**Background**
Clubs race 1/8-scale radio-controlled buggies on dirt tracks, in heats of some minutes and in long finals with fuel stops. Drivers want a four-wheel-drive car with a glow engine that they can repair at the trackside. We are a small maker of competition model cars and plan 3,000 a year.

**Goals**
- At least 45 km/h at the engine's rated speed.
- At least 30 mm of travel at every wheel, and 20° of steering each way at each front wheel.
- At least 100 cc of fuel.
- No damage from a flat landing from 0.5 m. In a harder crash, a cheap piece that is changed in minutes should go first.
- A knock on a front wheel must not load the steering servo beyond 1 N·m.
- The throttle closes if the radio loses power.

**Constraints**
- Class rules: width 310 mm at most over the wheels, wheelbase 270 to 330 mm, fuel 125 cc at most, wing 217 mm wide at most.
- Mass without fuel: 3.8 kg at most.
- Bought engine: 3.5 cc, 0.8 kW at 25,000 rpm, rear exhaust, holes for M3 on 21 × 37 mm. Its pipe reaches 140 °C.
- Bought radio: two channels, 6 V, two servos of 40 × 20 mm and 1 N·m.
- Drivers' own wheels must fit: 17 mm hexagon, M12 × 1 thread, tyres about 113 mm across.
- The engine is started by club starter boxes, whose driven wheel comes up from below.
- Dust, mud, stones, and fuel of methanol and oil.
- Works cost: €280 at most, without engine, exhaust and radio.
- The tooling budget is small, so each new tool needs a case. Four people assemble by hand.

## Design

**The two loads that size the car**

I allow 3.4 kg. A flat landing from 0.5 m brings 3.4 × 9.81 × 0.5 = 16.7 J, or 4.2 J a wheel. Over 34.2 mm of travel that is 122 N on average. I take the peak as twice that: 244 N a wheel, 976 N in all, about 29 g. The engine gives 800 W / 2,618 rad/s = 0.31 N·m.

**From 25,000 rpm to four wheels**

On 113 mm tyres, 45 km/h is 2,110 rpm, so the reduction may be 11.8 : 1 at most. A single stage of 10 : 1 from a 13-tooth pinion needs 130 teeth. At module 1 that gear is 132 mm across, larger than the tyre. Two stages fit: 15 : 46 from the clutch to a centre differential, and 13 : 43 at each axle, 10.14 : 1 together.

The crank lies fore and aft, so the first pair is plain spur gears. A crank across the car would need one more bevel pair. All three differentials share one case, one side bevel and one planet bevel. Each has two planets, which saves parts but leaves fewer teeth in mesh than four would.

**One length for arms, links and shafts**

Lower arms, upper links and all six drive shafts are 82 mm between centres. With 84 mm the car would be 1.7 mm too wide. Arm and link are parallel, so the hub rises without tilting and the wheel shaft keeps its length. A shorter upper link would lean the wheel usefully in bends, but the shaft would then slide at every bump. Here the inner end, a pin in a slotted cup, slides only to take up flex and adjustment. A universal joint at the outer end holds the shaft lengthwise.

Joint, shaft and pinion with its cup add up to 33 + 82 + 47 = 162 mm on each side of the centre, which sets a wheelbase of 323 mm once the nose is tilted. One arm mould serves all four corners.

**A floor that takes the landing**

The floor is 3 mm 7075 aluminium and weighs about 320 g. A filled-nylon tub is the alternative. With about a twelfth of the stiffness, a flat one would have to be nearly 7 mm thick, which is heavier, and it needs a tool 400 mm long. The plate is laser cut and needs no mould.

If the 976 N is spread evenly between the axles, the plate sees up to about 355 MPa beside the starter's opening, against a yield near 500 MPa. Two nylon braces from gearboxes to plate take a share that I leave out. The nose is bent up by 10°, which gives the front wheels their caster. Engine and tank sit on the left; servos, battery and receiver balance them on the right.

**Springs, and the piece that breaks first**

Each shock has 22 mm of stroke. Fixed at the end of the arm, it would give little more than that at the wheel. Fixed 54 mm out on the 82 mm arm, it gives 34 mm behind and 38 mm in front, where it leans more. The price is about 400 N in the shock.

The arm carries 244 N on a 28 mm overhang, 6,830 N·mm. If the beam beside the shock takes it all, its section modulus is 4.5 × 11² / 6 = 91 mm³ and the stress 75 MPa. Moist filled nylon breaks near 110 MPa, so a landing from 1 m can break an arm. That is the cheap piece, held by two hinge pins, the shock's screw and the anti-roll bar's link. The shock towers are 4 mm 7075, so that they outlast it.

**Two channels, three jobs**

The steering servo turns 33° each way. Its arms are 20 : 20 mm and then 21 : 24 mm, so the wheels turn about 29° on average. Between servo and wheels, two V-shaped faces are held together by a spring and ride apart in a knock.

The other servo opens the throttle one way and pulls two brakes the other way. A brake in each wheel would mean four linkages in the dirt. Two discs on the centre differential's outputs brake all four wheels, and the axle gears multiply their torque by 3.3. A spring on the throttle horn pulls it shut with 1.08 N/mm × 7.5 mm × 13 mm = 105 N·mm.

**Fuel, heat and dirt**

The tank is polypropylene, which stands the fuel. Inside it measures about 79 × 27 × 52.5 mm, 112 cc, less its lip, screw bosses and pick-up hose: about 110 cc. It stands 6 mm clear of the pipe. Battery and receiver share a closed nylon box. The shell is thin polycarbonate with openings for engine head, tank and exhaust. The wing is 216 mm wide, nearly all that the rules allow.

**Processes for 3,000 a year**

- Arms, hubs, gearboxes, wheels, wing and tank are injection moulded, with draft and mostly even walls. Machining the arms and hubs from aluminium would need no moulds, but costs more on each of thousands of pieces.
- Floor, towers and small plates are laser cut, each of one thickness.
- Bevel gears are metal injection moulded and case hardened, with teeth that draw along the axis. The spur gear is hobbed.
- Shock bodies and caps, nuts and steering posts are turned. Cups and axles are turned and cross drilled.
- Tyres are pressed rubber. The shell is vacuum formed, so it has no undercuts.

Engine, pipe, radio, bearings, ball links, dowel pins, seals and screws are bought.

**Putting it together**

1. Build each gearbox round its pinion and differential, add the tower, and screw it to the floor. The centre differential with its brakes goes in between.
2. Hang arms, hubs, wheel shafts and links; then fit steering, braces, anti-roll bars and shocks.
3. Fit the engine with its clutch and slide it sideways in its slots to set the gear mesh. Add the pipe.
4. Add radio tray, linkages, radio box, tank and side guards.
5. Finish with wing, shell, aerial and wheels.

**Against the brief**

- Width 310 mm: met. With the arms level it is 307.7 mm, though the wheel nuts stand 2.5 mm past the rims and the rear wheels toe in. Arms, links and shafts of 84 mm would make it 307.7 + 2 × 2 = 311.7 mm. At 82 mm there is room for play and for nylon that swells.
- Wheelbase, 270 to 330 mm: met, 323 mm with level arms and 326 mm at full droop.
- Speed: met by gearing, 52 km/h at 25,000 rpm.
- Wheel travel of 30 mm: met, 34 mm at the rear, the lesser end. The floor is 38 mm up at full droop, so it meets flat ground at about full travel.
- Steering of 20°: met, about 27° at the lesser wheel.
- Fuel, 100 to 125 cc: met, about 110 cc. Wing, 217 mm: met, 216 mm. Mass, 3.8 kg: not shown; 3.4 kg is an allowance until the pieces' weights are added up.
- Landing from 0.5 m: to be tested. So is whether the arm goes before the floor bends in a harder one. Without its braces the floor yields at 500 / 355 = 1.41 times the landing's load, and the arm breaks at 110 / 75 = 1.47 times, so the arm goes first only if the braces take enough of the load. That share must be worked out; if it is too small, the floor has to be 4 mm thick. Changing an arm has to be timed.
- Servo load: to be tested. With three working coils in the spring on the V-shaped faces, I estimate a peak of 0.85 N·m with clean grease, but up to 1.2 N·m with dust in it, which would miss. The spring has four, so it presses a quarter less over its whole stroke: 0.85 × 0.75 = 0.64 N·m clean and 1.2 × 0.75 = 0.9 N·m with dust. That has to be measured with dusty faces, and tried on the track, since the steering also gives way sooner in ruts.
- Throttle closing: to be tested against a dead servo's drag; if it sticks, the spring must be stiffer.
- Heat of the pipe: to be tested. The tank stands 6 mm from it, but the shell's left flank less than 2 mm. Polycarbonate softens near 140 °C, so the shell must be cut away there.
- Bought engine and radio, trade wheels: met. The engine's holes (21 × 37 mm), the servos' seats (40.9 × 20.5 mm) and the 17 mm hexagon with M12 × 1 follow their sizes. Starter box: not shown; its wheel has to be measured against the floor's 16 × 49 mm opening.
- Cost: not costed; the parts list must be priced against €280. Shared arms, shafts, shocks and differentials, and plates without moulds, serve it.
- Tooling, and assembly by four people: open. The moulded pieces, 32 of them in nylon or polypropylene, need a priced list of tools, and a trial build a stopwatch.

One compromise: droop has no adjusting screws. Mud is an open point: the radio box has no gasket, so it keeps out dust better than water, and its lid and the notch for the leads must be sealed.

design.py (build123d, millimetres) builds the pieces and their assembly, and ends with product, the parts list, where each made piece names the folder of its shop programs. Part 1 of 4:

FILE: design.py
"""1/8-scale nitro four-wheel-drive racing buggy: x forward, y to its left, suspension at full droop."""
from contextlib import contextmanager
from functools import cache
from math import acos, asin, atan2, cos, degrees, hypot, pi, radians, sin, sqrt, tan

from build123d import *


X, Y, Z = Vector(1, 0, 0), Vector(0, 1, 0), Vector(0, 0, 1)
CUT, SIDES, DRAFT = Mode.SUBTRACT, (1, -1), 1
PILOT, CLEAR = 2.5, 3.2  # holes for M3: for a thread-forming screw, and to pass it

# Chassis
FLOOR, PLATE, CHASSIS_HALF = 38, 3, 64
DECK = FLOOR + PLATE
KICK, KICK_X, KICK_R, NOSE_HALF, NOSE_END = 10, 122, 15, 40, 80  # the raised nose gives all the caster
FRONT_ON_NOSE, DRIVE_H = 42, 26
CHASSIS_PLAN = [(-202, 30), (-142, 30), (-128, 54), (-112, CHASSIS_HALF), (72, CHASSIS_HALF), (106, NOSE_HALF)]
NOSE_PLAN = [(6, NOSE_HALF), (16, 30), (NOSE_END, 30)]
GUARD_X, GUARD_Y, GUARD_SCREWS = -22, 59.5, (-80, 0, 80)
BRACE_Y, BRACE_Z, BRACE_HALF, BRACE_FEET = 7.5, 30.5, 3, {"front": (46, 54), "rear": (-57, -49)}  # from gearbox to chassis
BRACES = {"front": [(128, 99), (89, 89.5), (42, 50), (42, DECK), (58, DECK), (58, 47), (94, 79.5)],
          "rear": [(-45, 49), (-45, DECK), (-61, DECK), (-61, 47)]}
ENGINE_SHIFT, ENGINE_RECESS = 3, (9, 1.6)  # the engine slides sideways in slots, to set the gears' mesh

# Gears
BACKLASH = 0.14
BELL_TEETH, SPUR_TEETH, PINION_TEETH, CROWN_TEETH = 15, 46, 13, 43  # module 1
SIDE_TEETH, PLANET_TEETH, DIFF_MODULE = 16, 10, 0.9

# Differential, along its axis from its centre
CASE_D, CASE_IN, CASE_OUT, PLANET_BACK, CROSS_PIN = 30, 7.1, 10, 8.3, 2.5
SHIM_T, SHIM_SEAT, SIDE_SHIM, PLANET_SHIM, PIN_SEAT = 0.2, 15.6, (15, 5.1), (8, 2.6), 7.6  # steel shims behind the bevels; width of the cross pin's seats
GASKET_T, CASE_TOP, END_PLAY = 0.5, 6.7, 0.15  # the gasket is squeezed to 0.4, and keeps the silicone oil in
CASE_SCREWS = [(a * 7.2, b * 9.2) for a in SIDES for b in SIDES]
DIFF_BEARING, SEAL_D, SEAL_DEEP, DRIVE_PIN_Z, SPUR_FROM = 10.5, 7.5, 2.1, 5.95, 4.5
JOINT, PINION_JOINT, PINION_BEARINGS, SET_SCREW_Z = 33, 47, (23, 29), 37.3  # JOINT: centre of a shaft's ball
SHAFT_D, SHAFT_PIN, SLOT, CUP_FLATS = 4, 2.5, 2.6, 11.5
TIGHT, SLIP = 0.02, 0.05  # how far under a pressed pin its hole is reamed, and how far over a loose one
OUTPUT = [(4.5, 3), (5, 3.3), (5, 15.7), (10, 15.7), (13.5, 18), (13.5, 37.5), (12.5, 38)]
BONE_D, BONE_END, BONE_PIN, CUP_BORE, CUP_SLOT, CUP_FLOOR, SLOT_FLOOR = 7.9, 3.3, 3, 8, 3.1, 27, 27.5  # a shaft's inner ball and pin slide in the slotted output
INPUT = [(10, 34.2), (10, 34.6), (14, 34.6), (14, 49.5), (13, 50)]
AXLE = [(12.5, -3), (13.5, -2.5), (13.5, 5), (12, 5), (12, 10), (8, 10), (8, 21), (7.96, 21.5), (7.96, 33.5), (7, 34)]
BALL_D, BALL_END, NECK_R = 9.6, 4.3, 1  # the universal joint at a shaft's outer end
BELL_BORE, BELL_FLOOR, BARREL_D, WINDOW = 10, 3.5, 4.5, 7.5

# Gearbox and suspension, from the axle differential's centre: x away from the middle of the car
DRUM_R, DRUM_HALF, FOOT_END, FLANGE, TOWER_T = 25.5, 13.4, 28, 3, 4
FOOT_Y, FOOT_Z, BLOCK, BLOCK_SCREW_Y = 15, -21.5, (8, 60, 14), 7
ARM, PIN_Y, PIN_Z, LINK_Z, TOWER_SCREW = 82, 24, -18, 27, (19, 16)  # arm, shaft and links are equally long
ARM_HALF, HUB_HALF, LUG_HALF, BALL_HALF = 16.8, 11, 3, 4.5
ARM_DEEP, ARM_RISE, ARM_SIDE = 5.5, (23, 32, 62, 80), 5  # half its depth under the shock, where that depth comes and goes, and its side beams' width
EAR_IN, EAR_OUT, SLOT_DRAFT = 22.9, 26.8, 4  # an ear carries the shock's screw beyond the ball, and its slot flares for the eye's neck
EAR, EAR_SLOT = [(14, 35), (EAR_OUT, 46.5), (EAR_OUT, 61.5), (14, 70)], [(16.3, 40.5), (23.5, 47), (23.5, 60), (16.3, 64.5)]
HUB_PIN = PIN_Y - JOINT
INNER_PIN, OUTER_PIN = (4, 79, 7), (3, 39.5, 5.5)  # shank, length, head
SHOCK_X, SHOCK_ON_ARM, SHOCK_L, SHOCK_STROKE, SHOCK_TOP_Y = 19.8, 54, 105, 22, {"front": 28, "rear": 48}
BAR_D, BAR_R, BAR_X, BAR_HALF, BAR_LEG, BAR_LEVER, BAR_SCREW = 2.3, 5, 29.8, 46, 24, 21.8, (7.7, 4)
BAR_BOSS, BAR_BOSS_Z, BAR_GROOVE = (13, 10), 1, BAR_D + 0.2  # on the cover: height and width, middle, and the round groove across it
BAR_COLLAR = (8, 4, -2.5, 2.5)  # its bore passes the bar's bends, which need 3.2
BAR_LUG, DROP, BAR_TWIST = (5, 23, 7.2), 13, 24  # on the arm: its half width, and its hole; the drop link's length
PIVOT_D, PIVOT_HALF, SEAT_D, SEAT_MOUTH = 5.8, 3, 5.86, 5.4  # steel balls snap into the eyes of shocks and drop links
REAR_TOE = 3  # toe-in, set in the hubs; no anti-squat
KNUCKLE_HALF, STEER_ARM, HUB_BEARINGS, SHAFT_WINDOW = 18, (-24, -3), (5, 16), (16, 14)
TOWERS = {"front": [(14.5, 26), (14.5, 11), (28, 11), (33, 30), (38, 62), (35, 73), (24, 72), (18, 31), (10.5, 34.5)],
          "rear": [(14.5, 26), (14.5, 11), (28, 11), (34, 28), (57, 72), (53, 84), (42, 82), (12, 55)]}

# Shock, down from its top eye; the same length front and rear
SHOCK_BODY = [(15, -11), (16, -11.5), (16, -33.5), (14.6, -34.2), (14.6, -53), (10, -53), (10, -57.2), (9, -57.7), (9, -59)]
SHOCK_NUT, SHOCK_NUT_THREAD, GUIDE = [(13.5, -54.5), (13.5, -59.3), (12, -60)], -57.8, (6.9, 3.65, -59, -55.7)
SHOCK_CAP = [(18, -17), (19, -16.5), (19, -7.5), (12.5, -5), (12.5, 3.5), (7, 6)]
SHOCK_BORE, PISTON_Z, SEAL_Z, SEAT_Z, COLLAR_Z, SHOCK_ROD = 12, -52, -53.2, -84, -28, 3.5  # bore, seal and oil
WASHER = (7, 3.2, 0, 0.5)  # ISO 7089 M3; one carries the piston on the shaft's narrow shoulder
SHOCK_SHAFT = [(2.4, -44.5), (3, -44.8), (3, PISTON_Z), (SHOCK_ROD, PISTON_Z), (SHOCK_ROD, SEAT_Z + 2), (3, SEAT_Z + 2),
               (3, SEAT_Z - 9.7), (2.4, SEAT_Z - 10)]
SHOCK_SPRING = dict(wire=1.4, outer=19.5, active_coils=11, free_length=70, fitted_length=COLLAR_Z - SEAT_Z)
COLLAR, BLADDER_Z, EYE_HALF = (21, 16, COLLAR_Z, COLLAR_Z + 5), -9, 3
STANDOFF, STANDOFF_BALL_Z = [(9, 0), (9, 9), (4.4, 9), (4.4, 16)], SHOCK_X - FLANGE - TOWER_T
LARGE_WASHER = (9, 3.2, 0, 0.8)  # ISO 7093 M3; it and the standoff's shoulder are wider than the cap's eye, and shut it in
STANDOFF_BALL, STANDOFF_FILLET, CAP_BUSH = 5.95, 0.5, (8, 6)  # the cap rocks on this ball, in a plastic bush

# Wheel, outward from the centre of the shaft's outer ball
TYRE_R, RIM_R, BEAD_R, WHEEL_IN, WHEEL_OUT, SPOKES, TREAD_ROWS = 56.5, 40.5, 38.5, -5, 36, 7, 72
VENT_D, VENT_Z = 2, (WHEEL_IN + WHEEL_OUT) / 2  # the glued tyre breathes through two holes in the rim's bed
HEX_AF, HEX_FROM, HEX_TO, HEX_END, HEX_PIN_Z, NUT_Z, NUT_H = 17, 22, 28.5, 35, 25.5, 30.5, 8  # 17 mm hex and M12 x 1, the 1/8 buggy standard

# Centre drive, brakes, clutch and engine
SUPPORT, SUPPORT_TOP, BRIDGE_Z, POST_AT = (10.5, 17.5), 27, 34, (14, 9.5)
CAM_X, CAM_LEVER, CAM_R, CAM_PIVOT, CAM_FLAT = 21, 17, 2.95, 4, 1.45
BRAKE_ARM, HORN_REACH = 10, (14.5, 20.5)  # the horn's brake arm is turned inward, so that it swings clear of the shell
HORN_HOLES = [(X * r).rotate(Axis.Z, BRAKE_ARM) for r in HORN_REACH]
PAD_X, PAD_SCREW, BRAKE_T, DISC_PLAY = (22.5, 25.8), (9.6, 12), 1.5, 0.02
PAD_GAP, DISC_X = PAD_X[1] - PAD_X[0] - 2 * BRAKE_T, PAD_X[1] - BRAKE_T - DISC_PLAY  # the disc floats, and stays where the pad left it
PAD_SPRING = dict(wire=0.25, outer=4, active_coils=2, free_length=3.6, fitted_length=round(BRAKE_T + PAD_GAP, 1))  # parts the pads
CAM_BITE = degrees(asin((PAD_X[0] - CAM_X + PAD_GAP - DISC_PLAY) / CAM_R) - asin(CAM_FLAT / CAM_R))  # the pads grip here, and further pull goes into the spring
BRAKE_ROD, BRAKE_EYE, BRAKE_NUT = (2.5, 60, 32), (11, 3), 3.5  # wire, length and thread; the flat's length, and its hole from the end; a nut's height
BRAKE_SPRING = dict(wire=0.6, outer=4.6, active_coils=12, free_length=20, fitted_length=17)
MESH, CRANK_DROP = (BELL_TEETH + SPUR_TEETH) / 2, 360 / SPUR_TEETH
CRANK_Y, CRANK_Z = MESH * cos(radians(CRANK_DROP)), DECK + DRIVE_H - MESH * sin(radians(CRANK_DROP))
ENGINE_X, HEAD_TOP, LUGS, MOUNT, MOUNT_SCREW_X = -78, 148, (10.5, 18.5), (42, 10, 20), 16
FLYWHEEL_X, SHOE_PIN_R, SHOE_R, BELL_BEARINGS, CRANK_END = -27.5, 8.8, 12.6, (8.6, 18), 22.1  # the last two from the flywheel's face
FLYWHEEL = [(33, -5.5), (34, -5), (34, -0.5), (33, 0)]
CARB_X, CARB_Z, SLIDE_END, PIPE_AT, PIPE_STAY = -48, 92.5, 4, (63, 67), (68, 51.7)
PORT_Z, HOOK_Y, HOOK_X, HANGER_D, HANGER_Z = 26, 16.5, (-19, 4), 2, DECK + 21  # exhaust port and its springs' ears, from the crank; the pipe's wire
HANGER_START, HANGER_TURN, HANGER_R, HANGER_LOOP = 60, 80, 3.5, (2.6, 4)
HEADER_SPRING = dict(wire=0.6, outer=4.6, active_coils=14, free_length=16, fitted_length=HOOK_X[1] - HOOK_X[0])

# Radio, steering and tank
TRAY_Z, SERVO_Y, STEER_X, SWITCH_X = 79.5, -37, 29.3, 4.5
SERVO_EARS = [(x, y) for x in (-34.85, 14.65) for y in (-5, 5)]  # standard 40 x 20 servo
TRAY_LEGS = [(x, SERVO_Y + s * 7) for x in (-62.5, 72) for s in SIDES]
LOCK, BRAKING, FULL_THROTTLE = 33, -25, 14  # at the servos
HORN_TOP, HORN_T, HORN_R, THROTTLE_X, RETURN_R, RETURN_LUG, RETURN_EAR = 16.6, 4.4, 20, -20.5, 13, 3.5, -9
RETURN_SPRING = dict(wire=0.6, outer=4.8, active_coils=16, free_length=17, fitted_length=RETURN_EAR - SERVO_Y - RETURN_LUG)  # shuts the throttle if the servo goes dead
BOX_AT, BOX, BOX_SCREWS, BOX_EARS, AERIAL_AT = (-96, -33), (58, 43, 49), [(-16, 15.5), (16, 15.5)], [(-14, -24), (22, 24)], (-4, 13)
BATTERY, RECEIVER, TAPE, NOTCH = (51, 30, 30), (33, 22, 12.5), (30, 19, 1), ((-12, -2), 1.6)
POST_X, POST_Y, POST_TOP, CRANK_SEAT, CRANK_ARMS, TIE_Z = 113, 30, 100, 62, (21, -16), 72
STEERING_POST = [(9, DECK), (9, CRANK_SEAT - 0.1), (5.9, CRANK_SEAT - 0.1), (5.9, POST_TOP)]
SAVER_TUBE = [(15, CRANK_SEAT), (15, 64), (10, 64), (10, POST_TOP - 0.7), (9, POST_TOP - 0.2)]
SAVER_Z, SAVER_SEAT, SAVER_TOP, SAVER_NUT_Z, SAVER_NUT = 76, 77.5, 83.5, 95.5, (18, 10, 0, 4)
SAVER_VEE = (7.1, 5)  # half width and depth: the greased ramps run right across the hub, 69 degrees each way
SAVER_HUB, SAVER_BORE, SAVER_HUB_TOP = 13.4, 10.15, 88.5  # the arm's hub rises inside the spring, to the height of the link's ball
SAVER_THREAD = SAVER_HUB_TOP + SAVER_VEE[1]  # the tube is plain as far as the hub can lift
CRANK_SPACER = (15, 10.2, SAVER_Z, SAVER_NUT_Z)  # on the left tube, in place of arm and spring
SAVER_SPRING = dict(wire=2, outer=18, active_coils=4, free_length=25, fitted_length=SAVER_NUT_Z - SAVER_SEAT)  # gives way at 0.5 N m
THROTTLE_SPRING = dict(wire=0.5, outer=4.4, active_coils=28, free_length=51, fitted_length=SLIDE_END - SERVO_Y - 1.5)
TANK_AT, TANK, TANK_SCREWS, LID_HINGE, LID_OPEN, LID_FORK = (50, 29.5), (83, 31, 54), (-25, 25), Vector(16, 0, 8.6), 75, (6.2, 9)
LID_WIRE, LID_COIL_R, LID_COILS, LID_PITCH, LID_LEG, LID_PRELOAD = 1.1, 3.75, 9.25, 1.15, 10, 80  # the lid's spring presses with 6 N, twice the tank's pressure

# Wing, from the middle of its leading edge, and shell
WING_AT, WING_TILT, WING_HALF, STAY_Y, BUTTON_X, STAY_SCREWS, SPACER_AT = (-201, 0, 155), 15, 108, 22, 20, (37, 51), (-208, 147.5)
END_PLATE = [(0, 0), (3, 9), (15, 18), (38, 24), (58, 27), (71, 23), (79, 10), (80, 0), (78, -11), (67, -22), (47, -22), (29, -13), (10, -11), (2, -8)]
WING_DECK = [(1, -1), (45, -1), (50, 8), (60, 12.5), (69, 20), (68, 21.8), (59, 14.4), (48.5, 9.6), (43.6, 1), (1, 1)]
BODY_POSTS, SHELL_T, SHELL_FOOT = {"front": (124, 110.8), "rear": (-148, 120.2)}, 0.8, 40
SHELL_ROWS = [  # x, half width at the foot; then half width and height of shoulder, cabin foot and roof edge; height at the middle
    (-168, 46, 40, 101, 33, 110, 23, 137, 124), (-148, 60, 52, 102, 33, 110, 21, 124, 121), (-112, 80, 71, 95, 39, 102, 19, 125, 126),
    (-68, 81, 75, 92, 44, 97, 21, 139, 141), (-22, 81, 75, 93, 45, 97, 21, 144, 146), (19, 81, 74, 96, 44, 99, 21, 138, 141),
    (62, 80, 70, 97, 38, 103, 19, 125, 128), (97, 68, 56, 98, 31, 106, 16, 116, 117.5), (124, 48, 40, 100, 25, 108, 12, 111.5, 112),
    (158, 28, 22, 101, 16, 109, 9, 112, 112.5), (180, 27, 21, 94, 16, 103, 9, 107, 107.5), (200, 26, 20, 79, 15, 87, 8, 91, 91.5)]
SHELL_TRIM = [(-165.5, 150), (-165.5, 114), (-151, 107), (-150, 72), (-134, 48), (74, 48), (97, 94), (124, 103), (143, 108), (160, 108), (178, 99), (205, 87), (205, 150)]
FLANK_HOLES = [(-51, 101.7, 22, 8.4), (7, 103.2, 12, 8.4)]
CLIP_Z = 2.4
TONGUE = (174.5, 19.5)  # where its round end begins, and its radius
TANK_OPENING, STINGER_X = (56, 33, 62, 40), 36  # the pressure hose passes down beside the tank, inside this opening


def at(point, way=Z, x=None):
    """A place whose z points along way."""
    return Location(Plane(point, x_dir=x, z_dir=way))


def spot(place, *point):
    return (place * Pos(*point)).position


def heading(place, way):
    return spot(place, way) - place.position


NOSE = Pos(KICK_X, 0, DECK) * Rot(0, -KICK, 0)
FRONT = NOSE * Pos(FRONT_ON_NOSE, 0, DRIVE_H)
FRONT_JOINT = spot(FRONT, -PINION_JOINT, 0, 0)
CENTRE_X = FRONT_JOINT.X - sqrt(ARM**2 - (FRONT_JOINT.Z - DECK - DRIVE_H) ** 2) - JOINT
REAR_X = CENTRE_X - JOINT - ARM - PINION_JOINT
ENDS = {"front": FRONT, "rear": Pos(REAR_X, 0, DECK + DRIVE_H) * Rot(0, 0, 180)}
DROOP = {end: asin((place.position.Z - TYRE_R) / heading(place, Z).Z / ARM) for end, place in ENDS.items()}
SHOCK_FOOT = {end: (PIN_Y + SHOCK_ON_ARM * cos(a), PIN_Z - SHOCK_ON_ARM * sin(a)) for end, a in DROOP.items()}
SHOCK_TOP = {end: (y, SHOCK_FOOT[end][1] + sqrt(SHOCK_L**2 - (SHOCK_FOOT[end][0] - y) ** 2)) for end, y in SHOCK_TOP_Y.items()}
WING = Pos(WING_AT) * Rot(0, 0, 180) * Rot(0, -WING_TILT, 0)
BLOCK_SCREWS = [(a * (FOOT_END + BLOCK[0] / 2), b * BLOCK_SCREW_Y) for a in SIDES for b in SIDES]
NOSE_HOLES = [(FRONT_ON_NOSE + x, y, 4) for x, y in BLOCK_SCREWS]
DECK_HOLES = {  # countersunk from below: x, y, screw
    "rear": [(REAR_X + x, y, 4) for x, y in BLOCK_SCREWS],
    "centre": [(CENTRE_X + a * POST_AT[0], b * POST_AT[1], 3) for a in SIDES for b in SIDES],
    "braces": [(x, s * BRACE_Y, 3) for s, feet in zip(SIDES, BRACE_FEET.values()) for x in feet],
    "steering": [(POST_X, s * POST_Y, 4) for s in SIDES],
    "tank": [(TANK_AT[0] + x, TANK_AT[1], 3) for x in TANK_SCREWS],
    "pipe": [(*PIPE_STAY, 3)],
    "tray": [(x, y, 3) for x, y in TRAY_LEGS],
    "box": [(BOX_AT[0] + x, BOX_AT[1] + y, 3) for x, y in BOX_SCREWS],
    "guards": [(GUARD_X + x, s * GUARD_Y, 3) for x in GUARD_SCREWS for s in SIDES]}
ENGINE_SCREWS = [(ENGINE_X + a * MOUNT_SCREW_X, CRANK_Y + b * LUGS[1]) for a in SIDES for b in SIDES]
STARTER_SLOT = (FLYWHEEL_X - 3, CRANK_Y, 16, 49)
SINK = {3: 6.8, 4: 9}


def rod(start, end, d, d_end=None, mode=Mode.ADD):
    """A round feature between two points."""
    way, upright = Vector(end) - Vector(start), (Align.CENTER, Align.CENTER, Align.MIN)
    with Locations(at(start, way)):
        Cone(d / 2, d_end / 2, way.length, align=upright, mode=mode) if d_end else Cylinder(d / 2, way.length, align=upright, mode=mode)


def bore(start, end, d, d_end=None):
    rod(start, end, d, d_end, CUT)


def boss(start, end, d, mode=Mode.ADD):
    """A round feature with draft."""
    rod(start, end, d, d - 2 * tan(radians(DRAFT)) * (Vector(end) - Vector(start)).length, mode)


def cored(mouth, end, d):
    """A deep moulded hole, which has that size at its end and widens toward its mouth."""
    bore(end, mouth, d, d + 0.02 * (Vector(end) - Vector(mouth)).length)


def block(xs, ys, zs, mode=Mode.ADD):
    with Locations(tuple(sum(span) / 2 for span in (xs, ys, zs))):
        Box(*(abs(b - a) for a, b in (xs, ys, zs)), mode=mode)


def turned(profile, place=Location(), mode=Mode.ADD):
    """Revolves (diameter, z) points about z."""
    with BuildSketch(Plane.XZ) as section:
        Polygon((0, profile[0][1]), *((d / 2, z) for d, z in profile if d), (0, profile[-1][1]), align=None)
    add(place * Solid.revolve(section.sketch.face(), 360, Axis.Z), mode=mode)


def rounded(points, radius=0, mode=Mode.ADD):
    """A polygon with round corners, in the sketch at hand."""
    with BuildSketch(mode=Mode.PRIVATE) as shape:
        Polygon(*points, align=None)
        if radius:
            fillet(shape.vertices(), radius)
    add(shape.sketch, mode=mode)


def both_sides(points):
    """Completes an outline that is symmetric about its second axis."""
    return points + [(-u, v) for u, v in reversed(points)]


def ring(d, hole, z0, z1):
    with BuildPart() as part:
        rod((0, 0, z0), (0, 0, z1), d)
        bore((0, 0, z0), (0, 0, z1), hole)
    return part.part


def wire(points, d, radius):
    with BuildPart() as part:
        with BuildLine() as path:
            FilletPolyline(*points, radius=radius)
        with BuildSketch(Plane(points[0], z_dir=Vector(points[1]) - Vector(points[0]))):
            Circle(d / 2)
        sweep(path=path.line)
    return part.part


def tooth_gap(teeth, module):
    """The gap between two involute teeth, about +x, with the pitch point at the origin."""
    pitch, pressure = module * teeth / 2, radians(20)
    base, flank = pitch * cos(pressure), []
    for r in (pitch + k * module for k in (-1.25, -0.6, 0, 0.6, 1.2)):
        roll = acos(min(base / r, 1))
        angle = (pi / 2 + BACKLASH / module) / teeth - tan(pressure) + pressure + tan(roll) - roll
        flank.append((r * cos(angle) - pitch, r * sin(angle)))
    other = [(x, -y) for x, y in flank]
    return Face(Wire([Edge.make_spline([Vector(p) for p in flank]), Edge.make_line(flank[-1], other[-1]),
                      Edge.make_spline([Vector(p) for p in other]), Edge.make_line(other[0], flank[0])]))


def spur_teeth(teeth, z0, z1):
    gap = Solid.extrude(Pos(teeth / 2, 0, z0) * tooth_gap(teeth, 1), (0, 0, z1 - z0))
    with PolarLocations(0, teeth):
        add(gap, mode=CUT)

def bevel_gear(teeth, mate, module, face, back):
    """A straight bevel gear on +z, with its apex at the origin."""
    cone, r, z = atan2(teeth, mate), module * teeth / 2, module * mate / 2
    toe = 1 - face / hypot(r, z)
    tip, root = [(2 * (r + k * module * cos(cone)), z - k * module * sin(cone)) for k in (0.9, -1.25)]
    turned([(toe * root[0], toe * root[1]), (toe * tip[0], toe * tip[1]), tip, (tip[0], back)])
    heel = (Pos(r, 0, z) * Rot(0, degrees(cone), 0) * tooth_gap(teeth / cos(cone), module)).outer_wire()
    gap = Solid.make_loft([heel.transform_geometry(Matrix([[k, 0, 0, 0], [0, k, 0, 0], [0, 0, k, 0]])) for k in (toe - 0.1, 1.3)], ruled=True)
    with PolarLocations(0, teeth):
        add(gap, mode=CUT)

# ---------------------------------------------------------------- chassis and gearboxes

def chassis_holes(holes):
    for x, y, size in holes:
        with Locations(at((x, y, -PLATE), -Z)):
            CounterSinkHole(size / 2 + 0.1, SINK[size] / 2, PLATE, 90)


def make_chassis():
    lead = KICK_R * tan(radians(KICK / 2))
    with BuildPart() as nose:
        with BuildSketch():
            rounded([(y, x) for x, y in both_sides([(y, x) for x, y in [(lead, NOSE_HALF), *NOSE_PLAN]])])
            fillet(vertices().filter_by_position(Axis.X, lead + 1, NOSE_END), 5)
        extrude(amount=-PLATE)
        chassis_holes(NOSE_HOLES)
    with BuildPart() as plate:
        with BuildSketch():
            rounded([(y, x) for x, y in both_sides([(y, x) for x, y in [*CHASSIS_PLAN, (KICK_X - lead, NOSE_HALF)]])])
            fillet(vertices().filter_by_position(Axis.X, -300, KICK_X - lead - 1), 8)
            with Locations(STARTER_SLOT[:2]):
                RectangleRounded(*STARTER_SLOT[2:], 3, mode=CUT)
            with Locations(*ENGINE_SCREWS):
                SlotCenterToCenter(ENGINE_SHIFT, 4.2, rotation=90, mode=CUT)
        extrude(amount=-PLATE)
        with BuildSketch(Plane.XY.offset(-PLATE)):
            with Locations(*ENGINE_SCREWS):
                SlotCenterToCenter(ENGINE_SHIFT, ENGINE_RECESS[0], rotation=90)
        extrude(amount=ENGINE_RECESS[1], mode=CUT)
        chassis_holes(sum(DECK_HOLES.values(), []))
        revolve(plate.faces().sort_by(Axis.X)[-1], Axis((KICK_X - lead, 0, KICK_R), -Y), KICK)
        add(Pos(0, 0, -DECK) * NOSE * nose.part)
    return plate.part


def make_brace(end):
    head = ENDS[end] * Pos(-FLANGE, 0, BRACE_Z)
    under, over = ([(p.X, p.Z) for p in (spot(head, x, 0, z) for x in xs)] for xs, z in (((-10, 0), -3.5), ((0, -14), 3.5)))
    with BuildPart() as brace:
        with BuildSketch(Plane.XZ):
            rounded(under + over + BRACES[end], 1)
        extrude(amount=BRACE_HALF, both=True, taper=DRAFT)
        for s in SIDES:
            with BuildSketch(Plane.XZ.offset(s * BRACE_HALF)):
                rounded(under + over + BRACES[end])
                offset(amount=-2.2, kind=Kind.INTERSECTION)
                with Locations(((head.position.X + BRACE_FEET[end][0]) / 2, 70)):
                    Rectangle(70, 70, mode=Mode.INTERSECT)
            extrude(amount=-1.8 * s, taper=DRAFT, mode=CUT)
        bore(head.position, spot(head, -11, 0, 0), PILOT)
        for x in BRACE_FEET[end]:
            bore((x, 0, DECK), (x, 0, DECK + 8), PILOT)
    return brace.part


def make_side_guard():
    outline = [(-102, -4.5), (102, -4.5), (102, 4), (88, 17), (-88, 17), (-102, 4)]
    with BuildPart() as guard:
        with BuildSketch():
            rounded(outline, 4)
        extrude(amount=11, taper=DRAFT)
        with BuildSketch(Plane.XY.offset(11)):
            rounded([(-100, -9), (100, -9), (100, 3), (87, 15), (-87, 15), (-100, 3)], 3)
        extrude(amount=-9, taper=DRAFT, mode=CUT)
        for x in GUARD_SCREWS:
            boss((x, 0, 0), (x, 0, 8), 7.5)
            bore((x, 0, 0), (x, 0, 8), PILOT)
    return guard.part


BUMPER_STEP = ((-21, 21), (-13, -10.3), (0, 2.3))  # over the end of the chassis


def make_bumper():
    with BuildPart() as bumper:
        with BuildSketch():
            RectangleRounded(39, 22, 4)
        extrude(amount=9, taper=3)
        fillet(bumper.edges().group_by(Axis.Z)[-1], 3)
        with BuildSketch():
            RectangleRounded(20, 16, 2)
        extrude(amount=6, taper=DRAFT, mode=CUT)
        block(*BUMPER_STEP, CUT)
        for s in SIDES:
            with Locations((s * 14, 4.5, 0)):
                Cylinder(2.6, 12, mode=CUT)
            with Locations((s * FOOT_Y, -6, 9)):
                CounterBoreHole(CLEAR / 2, 3, 6)
    return bumper.part


def gearbox_half():
    """Half a drum round the differential, with feet and the flange that carries tower and camber links."""
    with BuildPart() as half:
        with BuildSketch(Plane.YZ):
            Rectangle(2 * DRUM_HALF, 60)
        extrude(amount=DRUM_R, taper=DRAFT)
        rod(Y * -20, Y * 20, 2 * DRUM_R, mode=Mode.INTERSECT)
        with BuildSketch(Plane.YZ):
            rounded(both_sides([(19, -DRIVE_H), (19, -14), (17, -11), (17, 10), (29, 14), (29, 32), (19, 32), (13, 30), (11, BRACE_Z + 4), (3.5, BRACE_Z + 4), (3.5, 28.5)]), 1.5)
        extrude(amount=FLANGE)
        with BuildSketch(Plane.YZ):
            with Locations((FOOT_Y, FOOT_Z), (-FOOT_Y, FOOT_Z)):
                RectangleRounded(7.9, 8.6, 3)
        extrude(amount=FOOT_END, taper=0.6 * DRAFT)
        rod(Y * -17, Y * 17, 21)
        block((-30, 0), (-30, 30), (-30, 30), CUT)
        with BuildPart(mode=CUT):
            with BuildSketch(Plane.YZ):
                Rectangle(2 * DRUM_HALF - 5, 60)
            extrude(amount=DRUM_R, taper=DRAFT)
            rod(Y * -20, Y * 20, 2 * DRUM_R - 5, mode=Mode.INTERSECT)
        bore(Y * -(DIFF_BEARING + 5), Y * (DIFF_BEARING + 5), 16)  # seats of two 688 bearings
        bore(Y * -20, Y * 20, 14)
        for s in SIDES:
            for y, z in ((PIN_Y, LINK_Z), TOWER_SCREW, (BRACE_Y, BRACE_Z)):
                bore((0, s * y, z), (FLANGE, s * y, z), CLEAR)
    return half.part


def make_gearbox():
    inner, outer = PINION_BEARINGS
    with BuildPart() as case:
        add(gearbox_half())
        boss(X * 22.5, X * (outer + 5), 21.4)
        bore(X * 15, X * (inner + 5), 16)  # seats of two 688 bearings
        bore(X * outer, X * (outer + 5), 16)
        bore(X * 15, X * outer, 14)
        bore(Y * -10.4, Y * 10.4, 2 * DRUM_R - 5)
        for s in SIDES:
            for x in (0, FOOT_END):
                cored((x, s * FOOT_Y, FOOT_Z), (FOOT_END / 2, s * FOOT_Y, FOOT_Z), PILOT - 0.15)
    return case.part


def make_gearbox_cover():
    root, seat = 23.2, BAR_X + BAR_D / 2 + 0.1
    with BuildPart() as cover:
        add(gearbox_half())
        for s in SIDES:
            y, z = s * BAR_SCREW[0], BAR_SCREW[1]
            with BuildSketch(Plane.YZ.offset(root)):
                with Locations((y, BAR_BOSS_Z)):
                    SlotOverall(*BAR_BOSS, rotation=90)
            extrude(amount=seat - root, taper=DRAFT)
            cored((seat, y, z), (22, y, z), PILOT - 0.1)
            for x in (0, FOOT_END):
                cored((x, s * FOOT_Y, FOOT_Z), (FOOT_END / 2, s * FOOT_Y, FOOT_Z), CLEAR)
        with BuildSketch(Plane.XZ):
            SlotCenterPoint((seat, 0), (BAR_X, 0), BAR_GROOVE)  # groove for the anti-roll bar
        extrude(amount=15, both=True, mode=CUT)
    return cover.part


PIN_BLOCK_HOLES = [(s * y, z + DRIVE_H, d) for s in SIDES for y, z, d in ((PIN_Y, PIN_Z, 4.1), (FOOT_Y, FOOT_Z, CLEAR))]


def make_pin_block():
    with BuildPart() as bar:
        Box(*BLOCK, align=(Align.CENTER, Align.CENTER, Align.MIN))
        for y, z, d in PIN_BLOCK_HOLES:
            bore((-4, y, z), (4, y, z), d)
        for s in SIDES:
            bore((0, s * BLOCK_SCREW_Y, 0), (0, s * BLOCK_SCREW_Y, BLOCK[2]), 4)  # M4
    return bar.part


def make_tower(end):
    holes = [(PIN_Y, LINK_Z), TOWER_SCREW, (BRACE_Y, BRACE_Z), SHOCK_TOP[end], (SHOCK_TOP[end][0] + (3 if end == "front" else -3), SHOCK_TOP[end][1] - 8)]
    if end == "rear":
        holes += [(y, z) for y in (0, STAY_Y) for z in STAY_SCREWS if y or z < 50] + [(0, STAY_SCREWS[0] + 9)]
    with BuildPart() as tower:
        with BuildSketch():
            Polygon(*both_sides(TOWERS[end]), align=None)
            fillet(vertices().filter_by_position(Axis.Y, 54, 100), 6)
            fillet([v for v in vertices() if any(abs(abs(v.X) - y) + abs(v.Y - z) < 0.01 for y, z in TOWERS[end])], 2.5)
            with Locations(*{(s * y, z) for y, z in holes for s in SIDES}):
                Circle(CLEAR / 2, mode=CUT)
        extrude(amount=TOWER_T)
    return tower.part


# ---------------------------------------------------------------- differentials and shafts

def diff_hub(s):
    """The stub for a 688 bearing, with the bore, O-ring seat and shim seat for an output."""
    turned([(10.4, s * CASE_OUT), (10.4, s * DIFF_BEARING), (8, s * DIFF_BEARING), (8, s * (DIFF_BEARING + 5))])
    bore(Z * 0, Z * s * 16, 5.1)
    bore(Z * 0, Z * s * (CASE_IN + SEAL_DEEP), SEAL_D)
    bore(Z * s * CASE_IN, Z * s * (CASE_IN + SHIM_T), SHIM_SEAT)


def case_hollow():
    """The inside of the case, round its screws."""
    with BuildSketch(mode=Mode.PRIVATE) as hollow:
        Circle(12.9)
        with Locations(*CASE_SCREWS):
            Circle(3, mode=CUT)
    return hollow.sketch


def make_diff_case():
    with BuildPart() as case:
        rod(Z * CASE_TOP, Z * -CASE_OUT, CASE_D, CASE_D - 0.4)
        with BuildSketch(Plane.XY.offset(CASE_TOP)):
            add(case_hollow())
            with GridLocations(2 * (PLANET_BACK + SHIM_T) + 8.2, 1, 2, 1):
                Rectangle(8, PIN_SEAT, mode=CUT)  # pads behind the planets
        extrude(amount=-CASE_TOP - CASE_IN, taper=0.6 * DRAFT, mode=CUT)
        with BuildSketch(Plane.XY.offset(CASE_TOP)):
            Rectangle(24.4, CROSS_PIN + 0.2)  # slots for the cross pin
        extrude(amount=-CASE_TOP - CROSS_PIN / 2, taper=0.6 * DRAFT, mode=CUT)
        for x, y in CASE_SCREWS:
            cored((x, y, CASE_TOP), (x, y, -3), PILOT - 0.1)
        diff_hub(-1)
    return case.part


def make_diff_gasket():
    with BuildPart() as gasket:
        with BuildSketch():
            Circle(CASE_D / 2)
            add(case_hollow(), mode=CUT)
            with Locations(*CASE_SCREWS):
                Circle(1.5, mode=CUT)
        extrude(amount=GASKET_T)
    return gasket.part


def main_gear_centre():
    bore(Z * 0, Z * CASE_IN, CASE_D + 0.2)
    diff_hub(1)
    with Locations(*[(x, y, CASE_OUT) for x, y in CASE_SCREWS]):
        CounterSinkHole(CLEAR / 2, SINK[3] / 2, 5, 90)


def make_crown_wheel():
    with BuildPart() as gear:
        bevel_gear(CROWN_TEETH, PINION_TEETH, 1, 5.5, CASE_OUT)
        main_gear_centre()
    return gear.part


def make_spur_gear():
    with BuildPart() as gear:
        rod(Z * SPUR_FROM, Z * CASE_OUT, SPUR_TEETH + 2)
        spur_teeth(SPUR_TEETH, SPUR_FROM, CASE_OUT)
        main_gear_centre()
    return gear.part


PIN_SLOT = ((-1.07, 1.07), (-5.1, 5.1), (DRIVE_PIN_Z - 1.1, CASE_IN))  # keys the loose drive pin, and keeps it in


def make_side_gear():
    with BuildPart() as gear:
        bevel_gear(SIDE_TEETH, PLANET_TEETH, DIFF_MODULE, 2.6, CASE_IN - END_PLAY)
        bore(Z * 0, Z * CASE_IN, 5.1)
        block(*PIN_SLOT, CUT)
    return gear.part


def make_planet_gear():
    with BuildPart() as gear:  # two in each differential
        bevel_gear(PLANET_TEETH, SIDE_TEETH, DIFF_MODULE, 2.6, PLANET_BACK - END_PLAY)
        bore(Z * 0, Z * PLANET_BACK, CROSS_PIN + 0.1)
    return gear.part


def make_pinion():
    with BuildPart() as gear:
        bevel_gear(PINION_TEETH, CROWN_TEETH, 1, 5.5, PINION_BEARINGS[0] - 0.4)
        turned([(10, PINION_BEARINGS[0] - 0.4), (10, PINION_BEARINGS[0]), (8, PINION_BEARINGS[0]), (8, SET_SCREW_Z + 3)])
        block((-4, 4), (3.3, 5), (SET_SCREW_Z - 2.5, 45), CUT)  # flat for the set screw
        bore(Z * 0, Z * 45, 3)
    return gear.part


def joint_bell(z, s):
    """The hollow and the pin holes of a universal joint at z, whose floor lies toward s."""
    turned([(BELL_BORE, z - s * 4), (BELL_BORE, z + s * BELL_FLOOR), (0, z + s * (BELL_FLOOR + 0.3 * BELL_BORE))], mode=CUT)
    bore((-8, 0, z), (8, 0, z), SHAFT_PIN - TIGHT)


def make_output_cup():
    with BuildPart() as cup:
        turned(OUTPUT)
        turned([(CUP_BORE, 40), (CUP_BORE, CUP_FLOOR), (0, CUP_FLOOR - 0.3 * CUP_BORE)], mode=CUT)
        block((-CUP_SLOT / 2, CUP_SLOT / 2), (-8, 8), (SLOT_FLOOR, 40), CUT)
        for s in SIDES:
            block((s * CUP_FLATS / 2, s * 8), (-8, 8), (PAD_X[0], 40), CUT)  # flats that key a brake disc
        bore((0, -3, DRIVE_PIN_Z), (0, 3, DRIVE_PIN_Z), 2 + SLIP)
    return cup.part


def make_input_cup():
    with BuildPart() as cup:
        turned(INPUT)
        bore(Z * 30, Z * 50, 8)
        joint_bell(PINION_JOINT, -1)
        bore((0, 0, SET_SCREW_Z), (0, 8, SET_SCREW_Z), 3)  # M3
    return cup.part


def make_axle():
    with BuildPart() as axle:
        turned(AXLE)
        joint_bell(0, 1)
        turned([(4, AXLE[-1][1]), (4, HEX_PIN_Z), (3.3, HEX_PIN_Z), (3.3, HEX_PIN_Z - 2.5)], mode=CUT)  # M4: a set screw holds the hex's pin
        bore((-8, 0, HEX_PIN_Z), (8, 0, HEX_PIN_Z), SHAFT_PIN + SLIP)
    return axle.part


def make_drive_shaft():
    with BuildPart() as shaft:
        rod(Z * 0, Z * ARM, SHAFT_D)
        Sphere(BONE_D / 2)
        with Locations(Z * ARM):
            Sphere(BALL_D / 2)
        fillet(shaft.edges().filter_by(GeomType.CIRCLE).filter_by(lambda edge: abs(edge.radius - SHAFT_D / 2) < 0.01), NECK_R)
        block((-5, 5), (-5, 5), (-BONE_END, ARM + BALL_END), Mode.INTERSECT)
        bore(Y * -5, Y * 5, BONE_PIN)
        bore((0, -5, ARM), (0, 5, ARM), BARREL_D)
        with BuildSketch(Plane.YZ):
            with Locations((0, ARM)):
                SlotOverall(WINDOW, SLOT, rotation=90)  # the pin swings here
        extrude(amount=5, both=True, mode=CUT)
    return shaft.part


BARREL = [(3.6, -4.2), (BARREL_D - 0.14, -3.8), (BARREL_D - 0.14, 3.8), (3.6, 4.2)]


def make_joint_barrel():
    with BuildPart() as barrel:
        turned(BARREL)
        bore(X * -3, X * 3, SLOT)
    return barrel.part


# ---------------------------------------------------------------- suspension

def make_arm():
    root, pocket, (half, y, z) = FOOT_END - 0.2, ARM_HALF - ARM_SIDE, BAR_LUG
    with BuildPart() as arm:
        with BuildSketch():
            rounded(both_sides([(17, 11), (17, 0), (root, 0), (root, 6), (ARM_HALF, 40), (ARM_HALF, ARM), (HUB_HALF + 0.2, ARM), (HUB_HALF + 0.2, ARM - 10)]))
            fillet(vertices().filter_by_position(Axis.Y, 10, ARM - 1), 0.5)
        extrude(amount=ARM_DEEP, both=True, taper=DRAFT)
        with BuildSketch(Plane.ZY):
            rounded(both_sides(list(zip((4, 4, ARM_DEEP, ARM_DEEP, 4, 4), (0, *ARM_RISE, ARM)))))
        extrude(amount=FOOT_END, both=True, mode=Mode.INTERSECT)
        with BuildSketch():
            rounded(both_sides(EAR))
        extrude(amount=4, both=True, taper=DRAFT)
        for s in SIDES:
            with BuildSketch(Plane.XY.offset(ARM_DEEP * s)):
                rounded(EAR_SLOT, 1.2)
                mirror(about=Plane.YZ)
            extrude(amount=-ARM_DEEP * s, taper=SLOT_DRAFT, mode=CUT)
            with BuildSketch(Plane.XY.offset(ARM_DEEP * s)):
                rounded(both_sides([(19.3, 14.2), (19.3, 5.8), (23.5, 5.8), (pocket, 40), (pocket, SHOCK_ON_ARM - 1.3)]), 1.5)
                rounded(both_sides([(pocket, SHOCK_ON_ARM + 1.3), (13, ARM - 13)]), 1.5)
            extrude(amount=(1 - ARM_DEEP) * s, taper=DRAFT, mode=CUT)
        with BuildSketch():
            with Locations((0, y)):
                RectangleRounded(2 * half + 0.1, 6.4, 0.8)
        extrude(amount=z + 3.2, taper=DRAFT / 2)  # lug for the anti-roll bar's link
        bore((-half - 1, y, z), (half + 1, y, z), PILOT)
        for s in SIDES:
            rod((s * 17, 0, 0), (s * root, 0, 0), 9)
            rod((s * (HUB_HALF + 0.2), ARM, 0), (s * ARM_HALF, ARM, 0), 8)
            rod((s * ARM_HALF, SHOCK_ON_ARM, 0), (s * (ARM_HALF - 12.5), SHOCK_ON_ARM, 0), 7)
            rod((s * EAR_IN, SHOCK_ON_ARM, 0), (s * EAR_OUT, SHOCK_ON_ARM, 0), 7)
            cored((s * ARM_HALF, SHOCK_ON_ARM, 0), (s * (ARM_HALF - 11), SHOCK_ON_ARM, 0), PILOT - 0.1)
            bore((s * EAR_IN, SHOCK_ON_ARM, 0), (s * EAR_OUT, SHOCK_ON_ARM, 0), CLEAR - 0.1)
        bore((-30, 0, 0), (30, 0, 0), INNER_PIN[0] + 0.2)
        bore((-30, ARM, 0), (30, ARM, 0), OUTER_PIN[0] + 0.2)
    return arm.part


def make_hinge_pin(size):
    d, length, head = size
    with BuildPart() as pin:
        turned([(d, -length), (d, 0), (head, 0), (head, d / 2)])
    return pin.part


HUB_HOLES = [(HUB_HALF, PIN_Z, OUTER_PIN[0] + 0.1), (LUG_HALF, LINK_Z, CLEAR)]  # half length, height and size


def hub_barrel():
    """Seats of a 6801 and a 688 bearing, along y."""
    (inner, outer), axle = HUB_BEARINGS, at((0, 0, 0), Y)
    turned([(26, 4), (25.6, 11), (21.4, 15), (21, outer + 5)], axle)
    turned([(21.5, -10), (21, inner), (21, inner + 5), (19, inner + 5), (14, outer - 1.5), (14, outer), (16, outer), (16, 30)], axle, CUT)


def make_rear_hub(toe):
    """About its axle, to which the hinge pin and the link's screw stand askew by the toe-in."""
    skew = Rot(0, 0, -toe)
    with BuildPart() as hub:
        with BuildSketch(Plane.YZ):
            rounded([(HUB_PIN, PIN_Z + 2.5), (4, -7), (11, -7), (11, -12), (4, -14.5), (HUB_PIN, PIN_Z - 2)])
        extrude(amount=HUB_HALF - 1, both=True, taper=DRAFT)
        for s in SIDES:
            boss((0, HUB_PIN, PIN_Z), (s * (HUB_HALF + 1), HUB_PIN, PIN_Z), 8.4)
        with Locations(skew):
            Box(2 * HUB_HALF, 60, 60, mode=Mode.INTERSECT)
        with BuildPart():
            with BuildSketch(Plane.YZ):
                rounded([(HUB_PIN - 3, LINK_Z - 3), (4, 11), (20, 9.5), (HUB_PIN + 3, LINK_Z + 3)])
                with Locations((HUB_PIN, LINK_Z)):
                    Circle(4.5)
            extrude(amount=LUG_HALF + 1, both=True)
            with Locations(skew):
                Box(2 * LUG_HALF, 60, 80, mode=Mode.INTERSECT)
        hub_barrel()
        for half, z, d in HUB_HOLES:
            bore(spot(skew, -half, HUB_PIN, z), spot(skew, half, HUB_PIN, z), d)
    return hub.part

def make_caster_block():
    jaw, back = KNUCKLE_HALF + 0.1, HUB_PIN + 2
    with BuildPart() as hub:
        with BuildSketch(Plane.YZ):
            rounded([(back - 4.4, -jaw), (back, -jaw), (back, jaw), (back - 4.4, jaw)])
        extrude(amount=HUB_HALF - 0.5, both=True, taper=DRAFT)
        for s in SIDES:
            with BuildSketch(Plane.YZ):
                rounded([(back - 4.4, s * (jaw - 1)), (back, s * (jaw - 1)), (back, s * jaw), (5, s * jaw), (5, s * (jaw + 5.8)), (-3, s * (jaw + 5.8)), (back - 4.4, s * (jaw + 2))])
            extrude(amount=4.5 if s > 0 else 6, both=True, taper=DRAFT)
        with BuildSketch(Plane.YZ):
            with Locations((HUB_PIN, LINK_Z - 2)):
                SlotCenterToCenter(4, 9, rotation=90)
        extrude(amount=LUG_HALF, both=True)
        for s in SIDES:
            boss((0, HUB_PIN, PIN_Z), (s * HUB_HALF, HUB_PIN, PIN_Z), 8.2)
        for s in SIDES:
            cored((s * HUB_HALF, HUB_PIN, PIN_Z), (0, HUB_PIN, PIN_Z), OUTER_PIN[0] + 0.15)
        bore((-12, HUB_PIN, LINK_Z), (12, HUB_PIN, LINK_Z), CLEAR)
        bore(Z * -30, Z * 30, 4.2)  # kingpins
        with BuildSketch(Plane.XZ):
            SlotOverall(*SHAFT_WINDOW, rotation=90)  # the shaft passes here
        extrude(amount=15, mode=CUT)
    return hub.part


def make_knuckle():
    x, y = STEER_ARM
    with BuildPart() as knuckle:
        with BuildSketch(Plane.XZ.offset(-4)):
            with Locations((0, KNUCKLE_HALF - 4.5), (0, 4.5 - KNUCKLE_HALF)):
                Rectangle(9, 9)
        extrude(amount=16, both=True, taper=DRAFT / 2)
        with BuildSketch(Plane.YZ):
            rounded([(-4, -19), (6, -19), (20, -9.5), (20, 9.5), (6, 19), (-4, 19)])
        extrude(amount=5, both=True, mode=Mode.INTERSECT)  # the kingpins' lugs run out along the barrel
        with BuildSketch():
            Circle(4.7)
            Rectangle(10, 20, align=(Align.CENTER, Align.MIN))
        extrude(amount=KNUCKLE_HALF, both=True, mode=Mode.INTERSECT)
        with BuildSketch(Plane.XZ.offset(-20)):
            Rectangle(4, 40)
        extrude(amount=16, taper=DRAFT / 2, mode=CUT)  # each as two ribs
        with BuildPart():
            with BuildSketch(Plane.XZ.offset(-4)):
                with Locations((-20, 0)):
                    Rectangle(20, 5.2)
            extrude(amount=12, both=True, taper=DRAFT / 2)
            with BuildSketch():
                rounded([(-10, 12), (x - 4.5, 5), (x - 4, y - 4), (x + 4, y - 4), (-10, 3)], 2)
            extrude(amount=3, both=True, mode=Mode.INTERSECT)
        hub_barrel()
        bore(Z * -20, Z * 20, 3)  # M3, for the kingpins
        bore((x, y, -3), (x, y, 3), CLEAR)
    return knuckle.part


def make_anti_roll_bar():
    return wire([(-BAR_LEG, -BAR_HALF, 0), (0, -BAR_HALF, 0), (0, BAR_HALF, 0), (-BAR_LEG, BAR_HALF, 0)], BAR_D, BAR_R)


def ball_seat(z):
    """A ball snaps in here, along x."""
    with Locations(Z * z):
        Sphere(SEAT_D / 2, rotation=(0, 90, 0), mode=CUT)
    bore((-3, 0, z), (3, 0, z), SEAT_MOUTH)


def make_bar_link():
    with BuildPart() as link:
        with BuildSketch(Plane.YZ):
            with Locations((0, DROP / 2)):
                Rectangle(4.5, DROP)
            with Locations((0, 0), (0, DROP)):
                Circle(4.4)
        extrude(amount=1.5, both=True)
        for z in (0, DROP):
            ball_seat(z)
    return link.part


def make_shock_body():
    with BuildPart() as body:
        turned(SHOCK_BODY)  # M16 x 1 for cap and collar, M10 x 0.75 for the nut
        turned([(SHOCK_BORE, 0), (SHOCK_BORE, PISTON_Z), (3.6, PISTON_Z), (3.6, SEAL_Z), (7, SEAL_Z), (7, -70)], mode=CUT)
    return body.part


def make_shock_cap():
    with BuildPart() as cap:
        turned(SHOCK_CAP)
        turned([(16, -18), (16, -11), (15, -11), (15, BLADDER_Z)], mode=CUT)  # M16 x 1
        for s in SIDES:
            block((s * EYE_HALF, s * 7), (-7, 7), (-5, 7), CUT)
        bore(X * -5, X * 5, CAP_BUSH[0])
    return cap.part


def make_shock_nut():
    with BuildPart() as nut:  # keeps seal and guide in; knurled
        turned(SHOCK_NUT)
        turned([(10, 0), (10, SHOCK_NUT_THREAD), (9.25, SHOCK_NUT_THREAD), (9.25, GUIDE[2]), (3.7, GUIDE[2]), (3.7, -70)], mode=CUT)  # M10 x 0.75
    return nut.part


def make_bladder():
    with BuildPart() as bladder:  # the cap squeezes its rim by 0.4
        turned([(14.9, BLADDER_Z + 0.4), (14.9, -11), (11.4, -11), (10.4, -15), (7, -16.5)])
        turned([(9.9, BLADDER_Z + 0.4), (8.8, -14.4), (6.4, -15.6)], mode=CUT)
    return bladder.part


def make_shock_guide():
    return ring(*GUIDE)


def make_shock_shaft():
    with BuildPart() as shaft:
        turned(SHOCK_SHAFT)  # M3 at both ends
    return shaft.part


def make_piston():
    with BuildPart() as piston:
        add(ring(SHOCK_BORE - 0.2, 3.1, PISTON_Z, PISTON_Z + 2.5))
        with Locations((4.2, 0, PISTON_Z), (-4.2, 0, PISTON_Z)):
            Cylinder(0.65, 6, mode=CUT)  # the oil passes here
    return piston.part


def make_collar():
    return ring(*COLLAR)  # M16 x 1, knurled


def make_spring_seat():
    with BuildPart() as seat:
        turned([(16, SEAT_Z + 2), (16.3, SEAT_Z), (20, SEAT_Z), (20, SEAT_Z - 1.2), (9, SEAT_Z - 2)])
        bore(Z * -80, Z * -90, 3.1)
    return seat.part


def make_shock_eye():
    with BuildPart() as eye:
        turned([(7.5, SEAT_Z - 2), (6.2, 8 - SHOCK_L), (3.4, 3.5 - SHOCK_L)])
        rod((-1.7, 0, -SHOCK_L), (1.7, 0, -SHOCK_L), 10.5)
        ball_seat(-SHOCK_L)
        bore(Z * (SEAT_Z - 2), Z * (SEAT_Z - 11), 3)  # M3
    return eye.part


def make_spring(sizes):
    return ring(sizes["outer"], sizes["outer"] - 2 * sizes["wire"], 0, sizes["fitted_length"])


def make_shock_standoff():
    with BuildPart() as standoff:
        turned(STANDOFF)
        with Locations(Z * STANDOFF_BALL_Z):
            Sphere(STANDOFF_BALL / 2)
        fillet(standoff.edges().filter_by(GeomType.CIRCLE).filter_by_position(Axis.Z, 10, 15.5), STANDOFF_FILLET)
        bore(Z * 0, Z * 20, 3.1)
    return standoff.part


# ---------------------------------------------------------------- wheels

def make_wheel():
    with BuildPart() as wheel:
        with BuildSketch(Plane.XZ):
            rounded([(6.1, HEX_TO), (6.1, NUT_Z), (12, NUT_Z), (13, WHEEL_OUT), (RIM_R, WHEEL_OUT), (RIM_R, WHEEL_OUT - 1.5),
                     (BEAD_R, WHEEL_OUT - 1.5), (BEAD_R, WHEEL_IN + 1.5), (RIM_R, WHEEL_IN + 1.5), (RIM_R, WHEEL_IN), (BEAD_R - 1.6, WHEEL_IN),
                     (BEAD_R - 2.2, WHEEL_OUT - 2), (14.8, WHEEL_OUT - 2), (12.2, HEX_FROM), (6.1, HEX_FROM)])
        revolve()
        with BuildSketch(Plane.XY.offset(WHEEL_OUT - 2)):
            with PolarLocations(0, SPOKES):
                Polygon((13, -1.4), (37, -3.8), (37, 3.8), (13, 1.4), align=None)
        extrude(amount=-7, taper=DRAFT)  # ribs
        with BuildSketch(Plane.XY.offset(WHEEL_OUT)):
            with PolarLocations(0, SPOKES):
                Polygon((17, -0.6), (32, -1.4), (35.5, -2.6), (35.5, 2.6), (32, 1.4), (17, 0.6), align=None)
        extrude(amount=-9, taper=DRAFT / 2, mode=CUT)  # a slot through each rib
        with BuildSketch(Plane.XY.offset(HEX_FROM)):
            RegularPolygon(HEX_AF / 2 + 0.1, 6, major_radius=False, rotation=30)
        extrude(amount=HEX_TO - HEX_FROM, taper=DRAFT / 2, mode=CUT)
        bore((0, -RIM_R, VENT_Z), (0, RIM_R, VENT_Z), VENT_D)
    return wheel.part


def tyre_section(under):
    """The tyre's outline, so far under its tread."""
    with BuildSketch(mode=Mode.PRIVATE) as shape:
        Polygon(*[(r, z) for r, z in ((BEAD_R, WHEEL_IN - 1 + under), (TYRE_R - under, WHEEL_IN - 1 + under),
                                      (TYRE_R - under, WHEEL_OUT + 1 - under), (BEAD_R, WHEEL_OUT + 1 - under))], align=None)
        fillet(shape.vertices().group_by(Axis.X)[-1], 11 - under)
    return shape.sketch


def make_tyre():
    middle = (WHEEL_IN + WHEEL_OUT) / 2
    with BuildPart() as row:
        with BuildSketch(Plane.XZ):
            with Locations((TYRE_R - 0.75, middle)):
                with GridLocations(1, 4.8, 1, 4):
                    Rectangle(1.5, 3.4)
            for s in SIDES:
                with Locations((TYRE_R - 11, middle + s * 10.5)):
                    with PolarLocations(10.1, 2, s * 8, s * 52):  # two rows round each shoulder
                        Rectangle(1.5, 3.4)
        revolve(revolution_arc=250 / TREAD_ROWS)
    with BuildPart() as tyre:
        with BuildSketch(Plane.XZ):
            add(tyre_section(0.7))
            add(tyre_section(3.2), mode=CUT)
            with Locations((BEAD_R + 1, WHEEL_IN + 2.5), (BEAD_R + 1, WHEEL_OUT - 2.5)):
                Rectangle(2, 2)  # beads
            with Locations((RIM_R - 1, WHEEL_IN), (RIM_R - 1, WHEEL_OUT)):
                Rectangle(2.2, 3, mode=CUT)
        revolve()
        with PolarLocations(0, TREAD_ROWS):
            add(row.part)
    return tyre.part


def make_foam():
    with BuildPart() as foam:
        with BuildSketch(Plane.XZ):
            add(tyre_section(3.3))
            with Locations((BEAD_R, WHEEL_IN), (BEAD_R, WHEEL_OUT)):
                Rectangle(4.2, 7.2, mode=CUT)
        revolve()
    return foam.part


def make_wheel_hex():
    with BuildPart() as hub:
        with BuildSketch(Plane.XY.offset(HEX_FROM)):
            RegularPolygon(HEX_AF / 2, 6, major_radius=False, rotation=30)
        extrude(amount=HEX_TO - HEX_FROM)
        turned([(10, HUB_BEARINGS[1] + 5.1), (10, HEX_FROM + 1), (12, HEX_FROM + 1), (12, HEX_END - 0.7), (10.6, HEX_END)])  # M12 x 1
        bore(Z * 0, Z * 40, 8)
        bore((-10, 0, HEX_PIN_Z), (10, 0, HEX_PIN_Z), SHAFT_PIN + SLIP)
    return hub.part


WHEEL_NUT, NUT_BORE = [(20, NUT_Z), (20, NUT_Z + NUT_H - 2.5), (15, NUT_Z + NUT_H)], (5.5, 7)


def make_wheel_nut():
    thread, floor = (NUT_Z + depth for depth in NUT_BORE)
    with BuildPart() as nut:
        with BuildSketch(Plane.XY.offset(NUT_Z)):
            RegularPolygon(HEX_AF / 2, 6, major_radius=False, rotation=30)
        extrude(amount=NUT_H)
        turned(WHEEL_NUT, mode=Mode.INTERSECT)
        turned([(12, NUT_Z), (12, thread), (11, thread), (11, floor)], mode=CUT)  # M12 x 1
    return nut.part
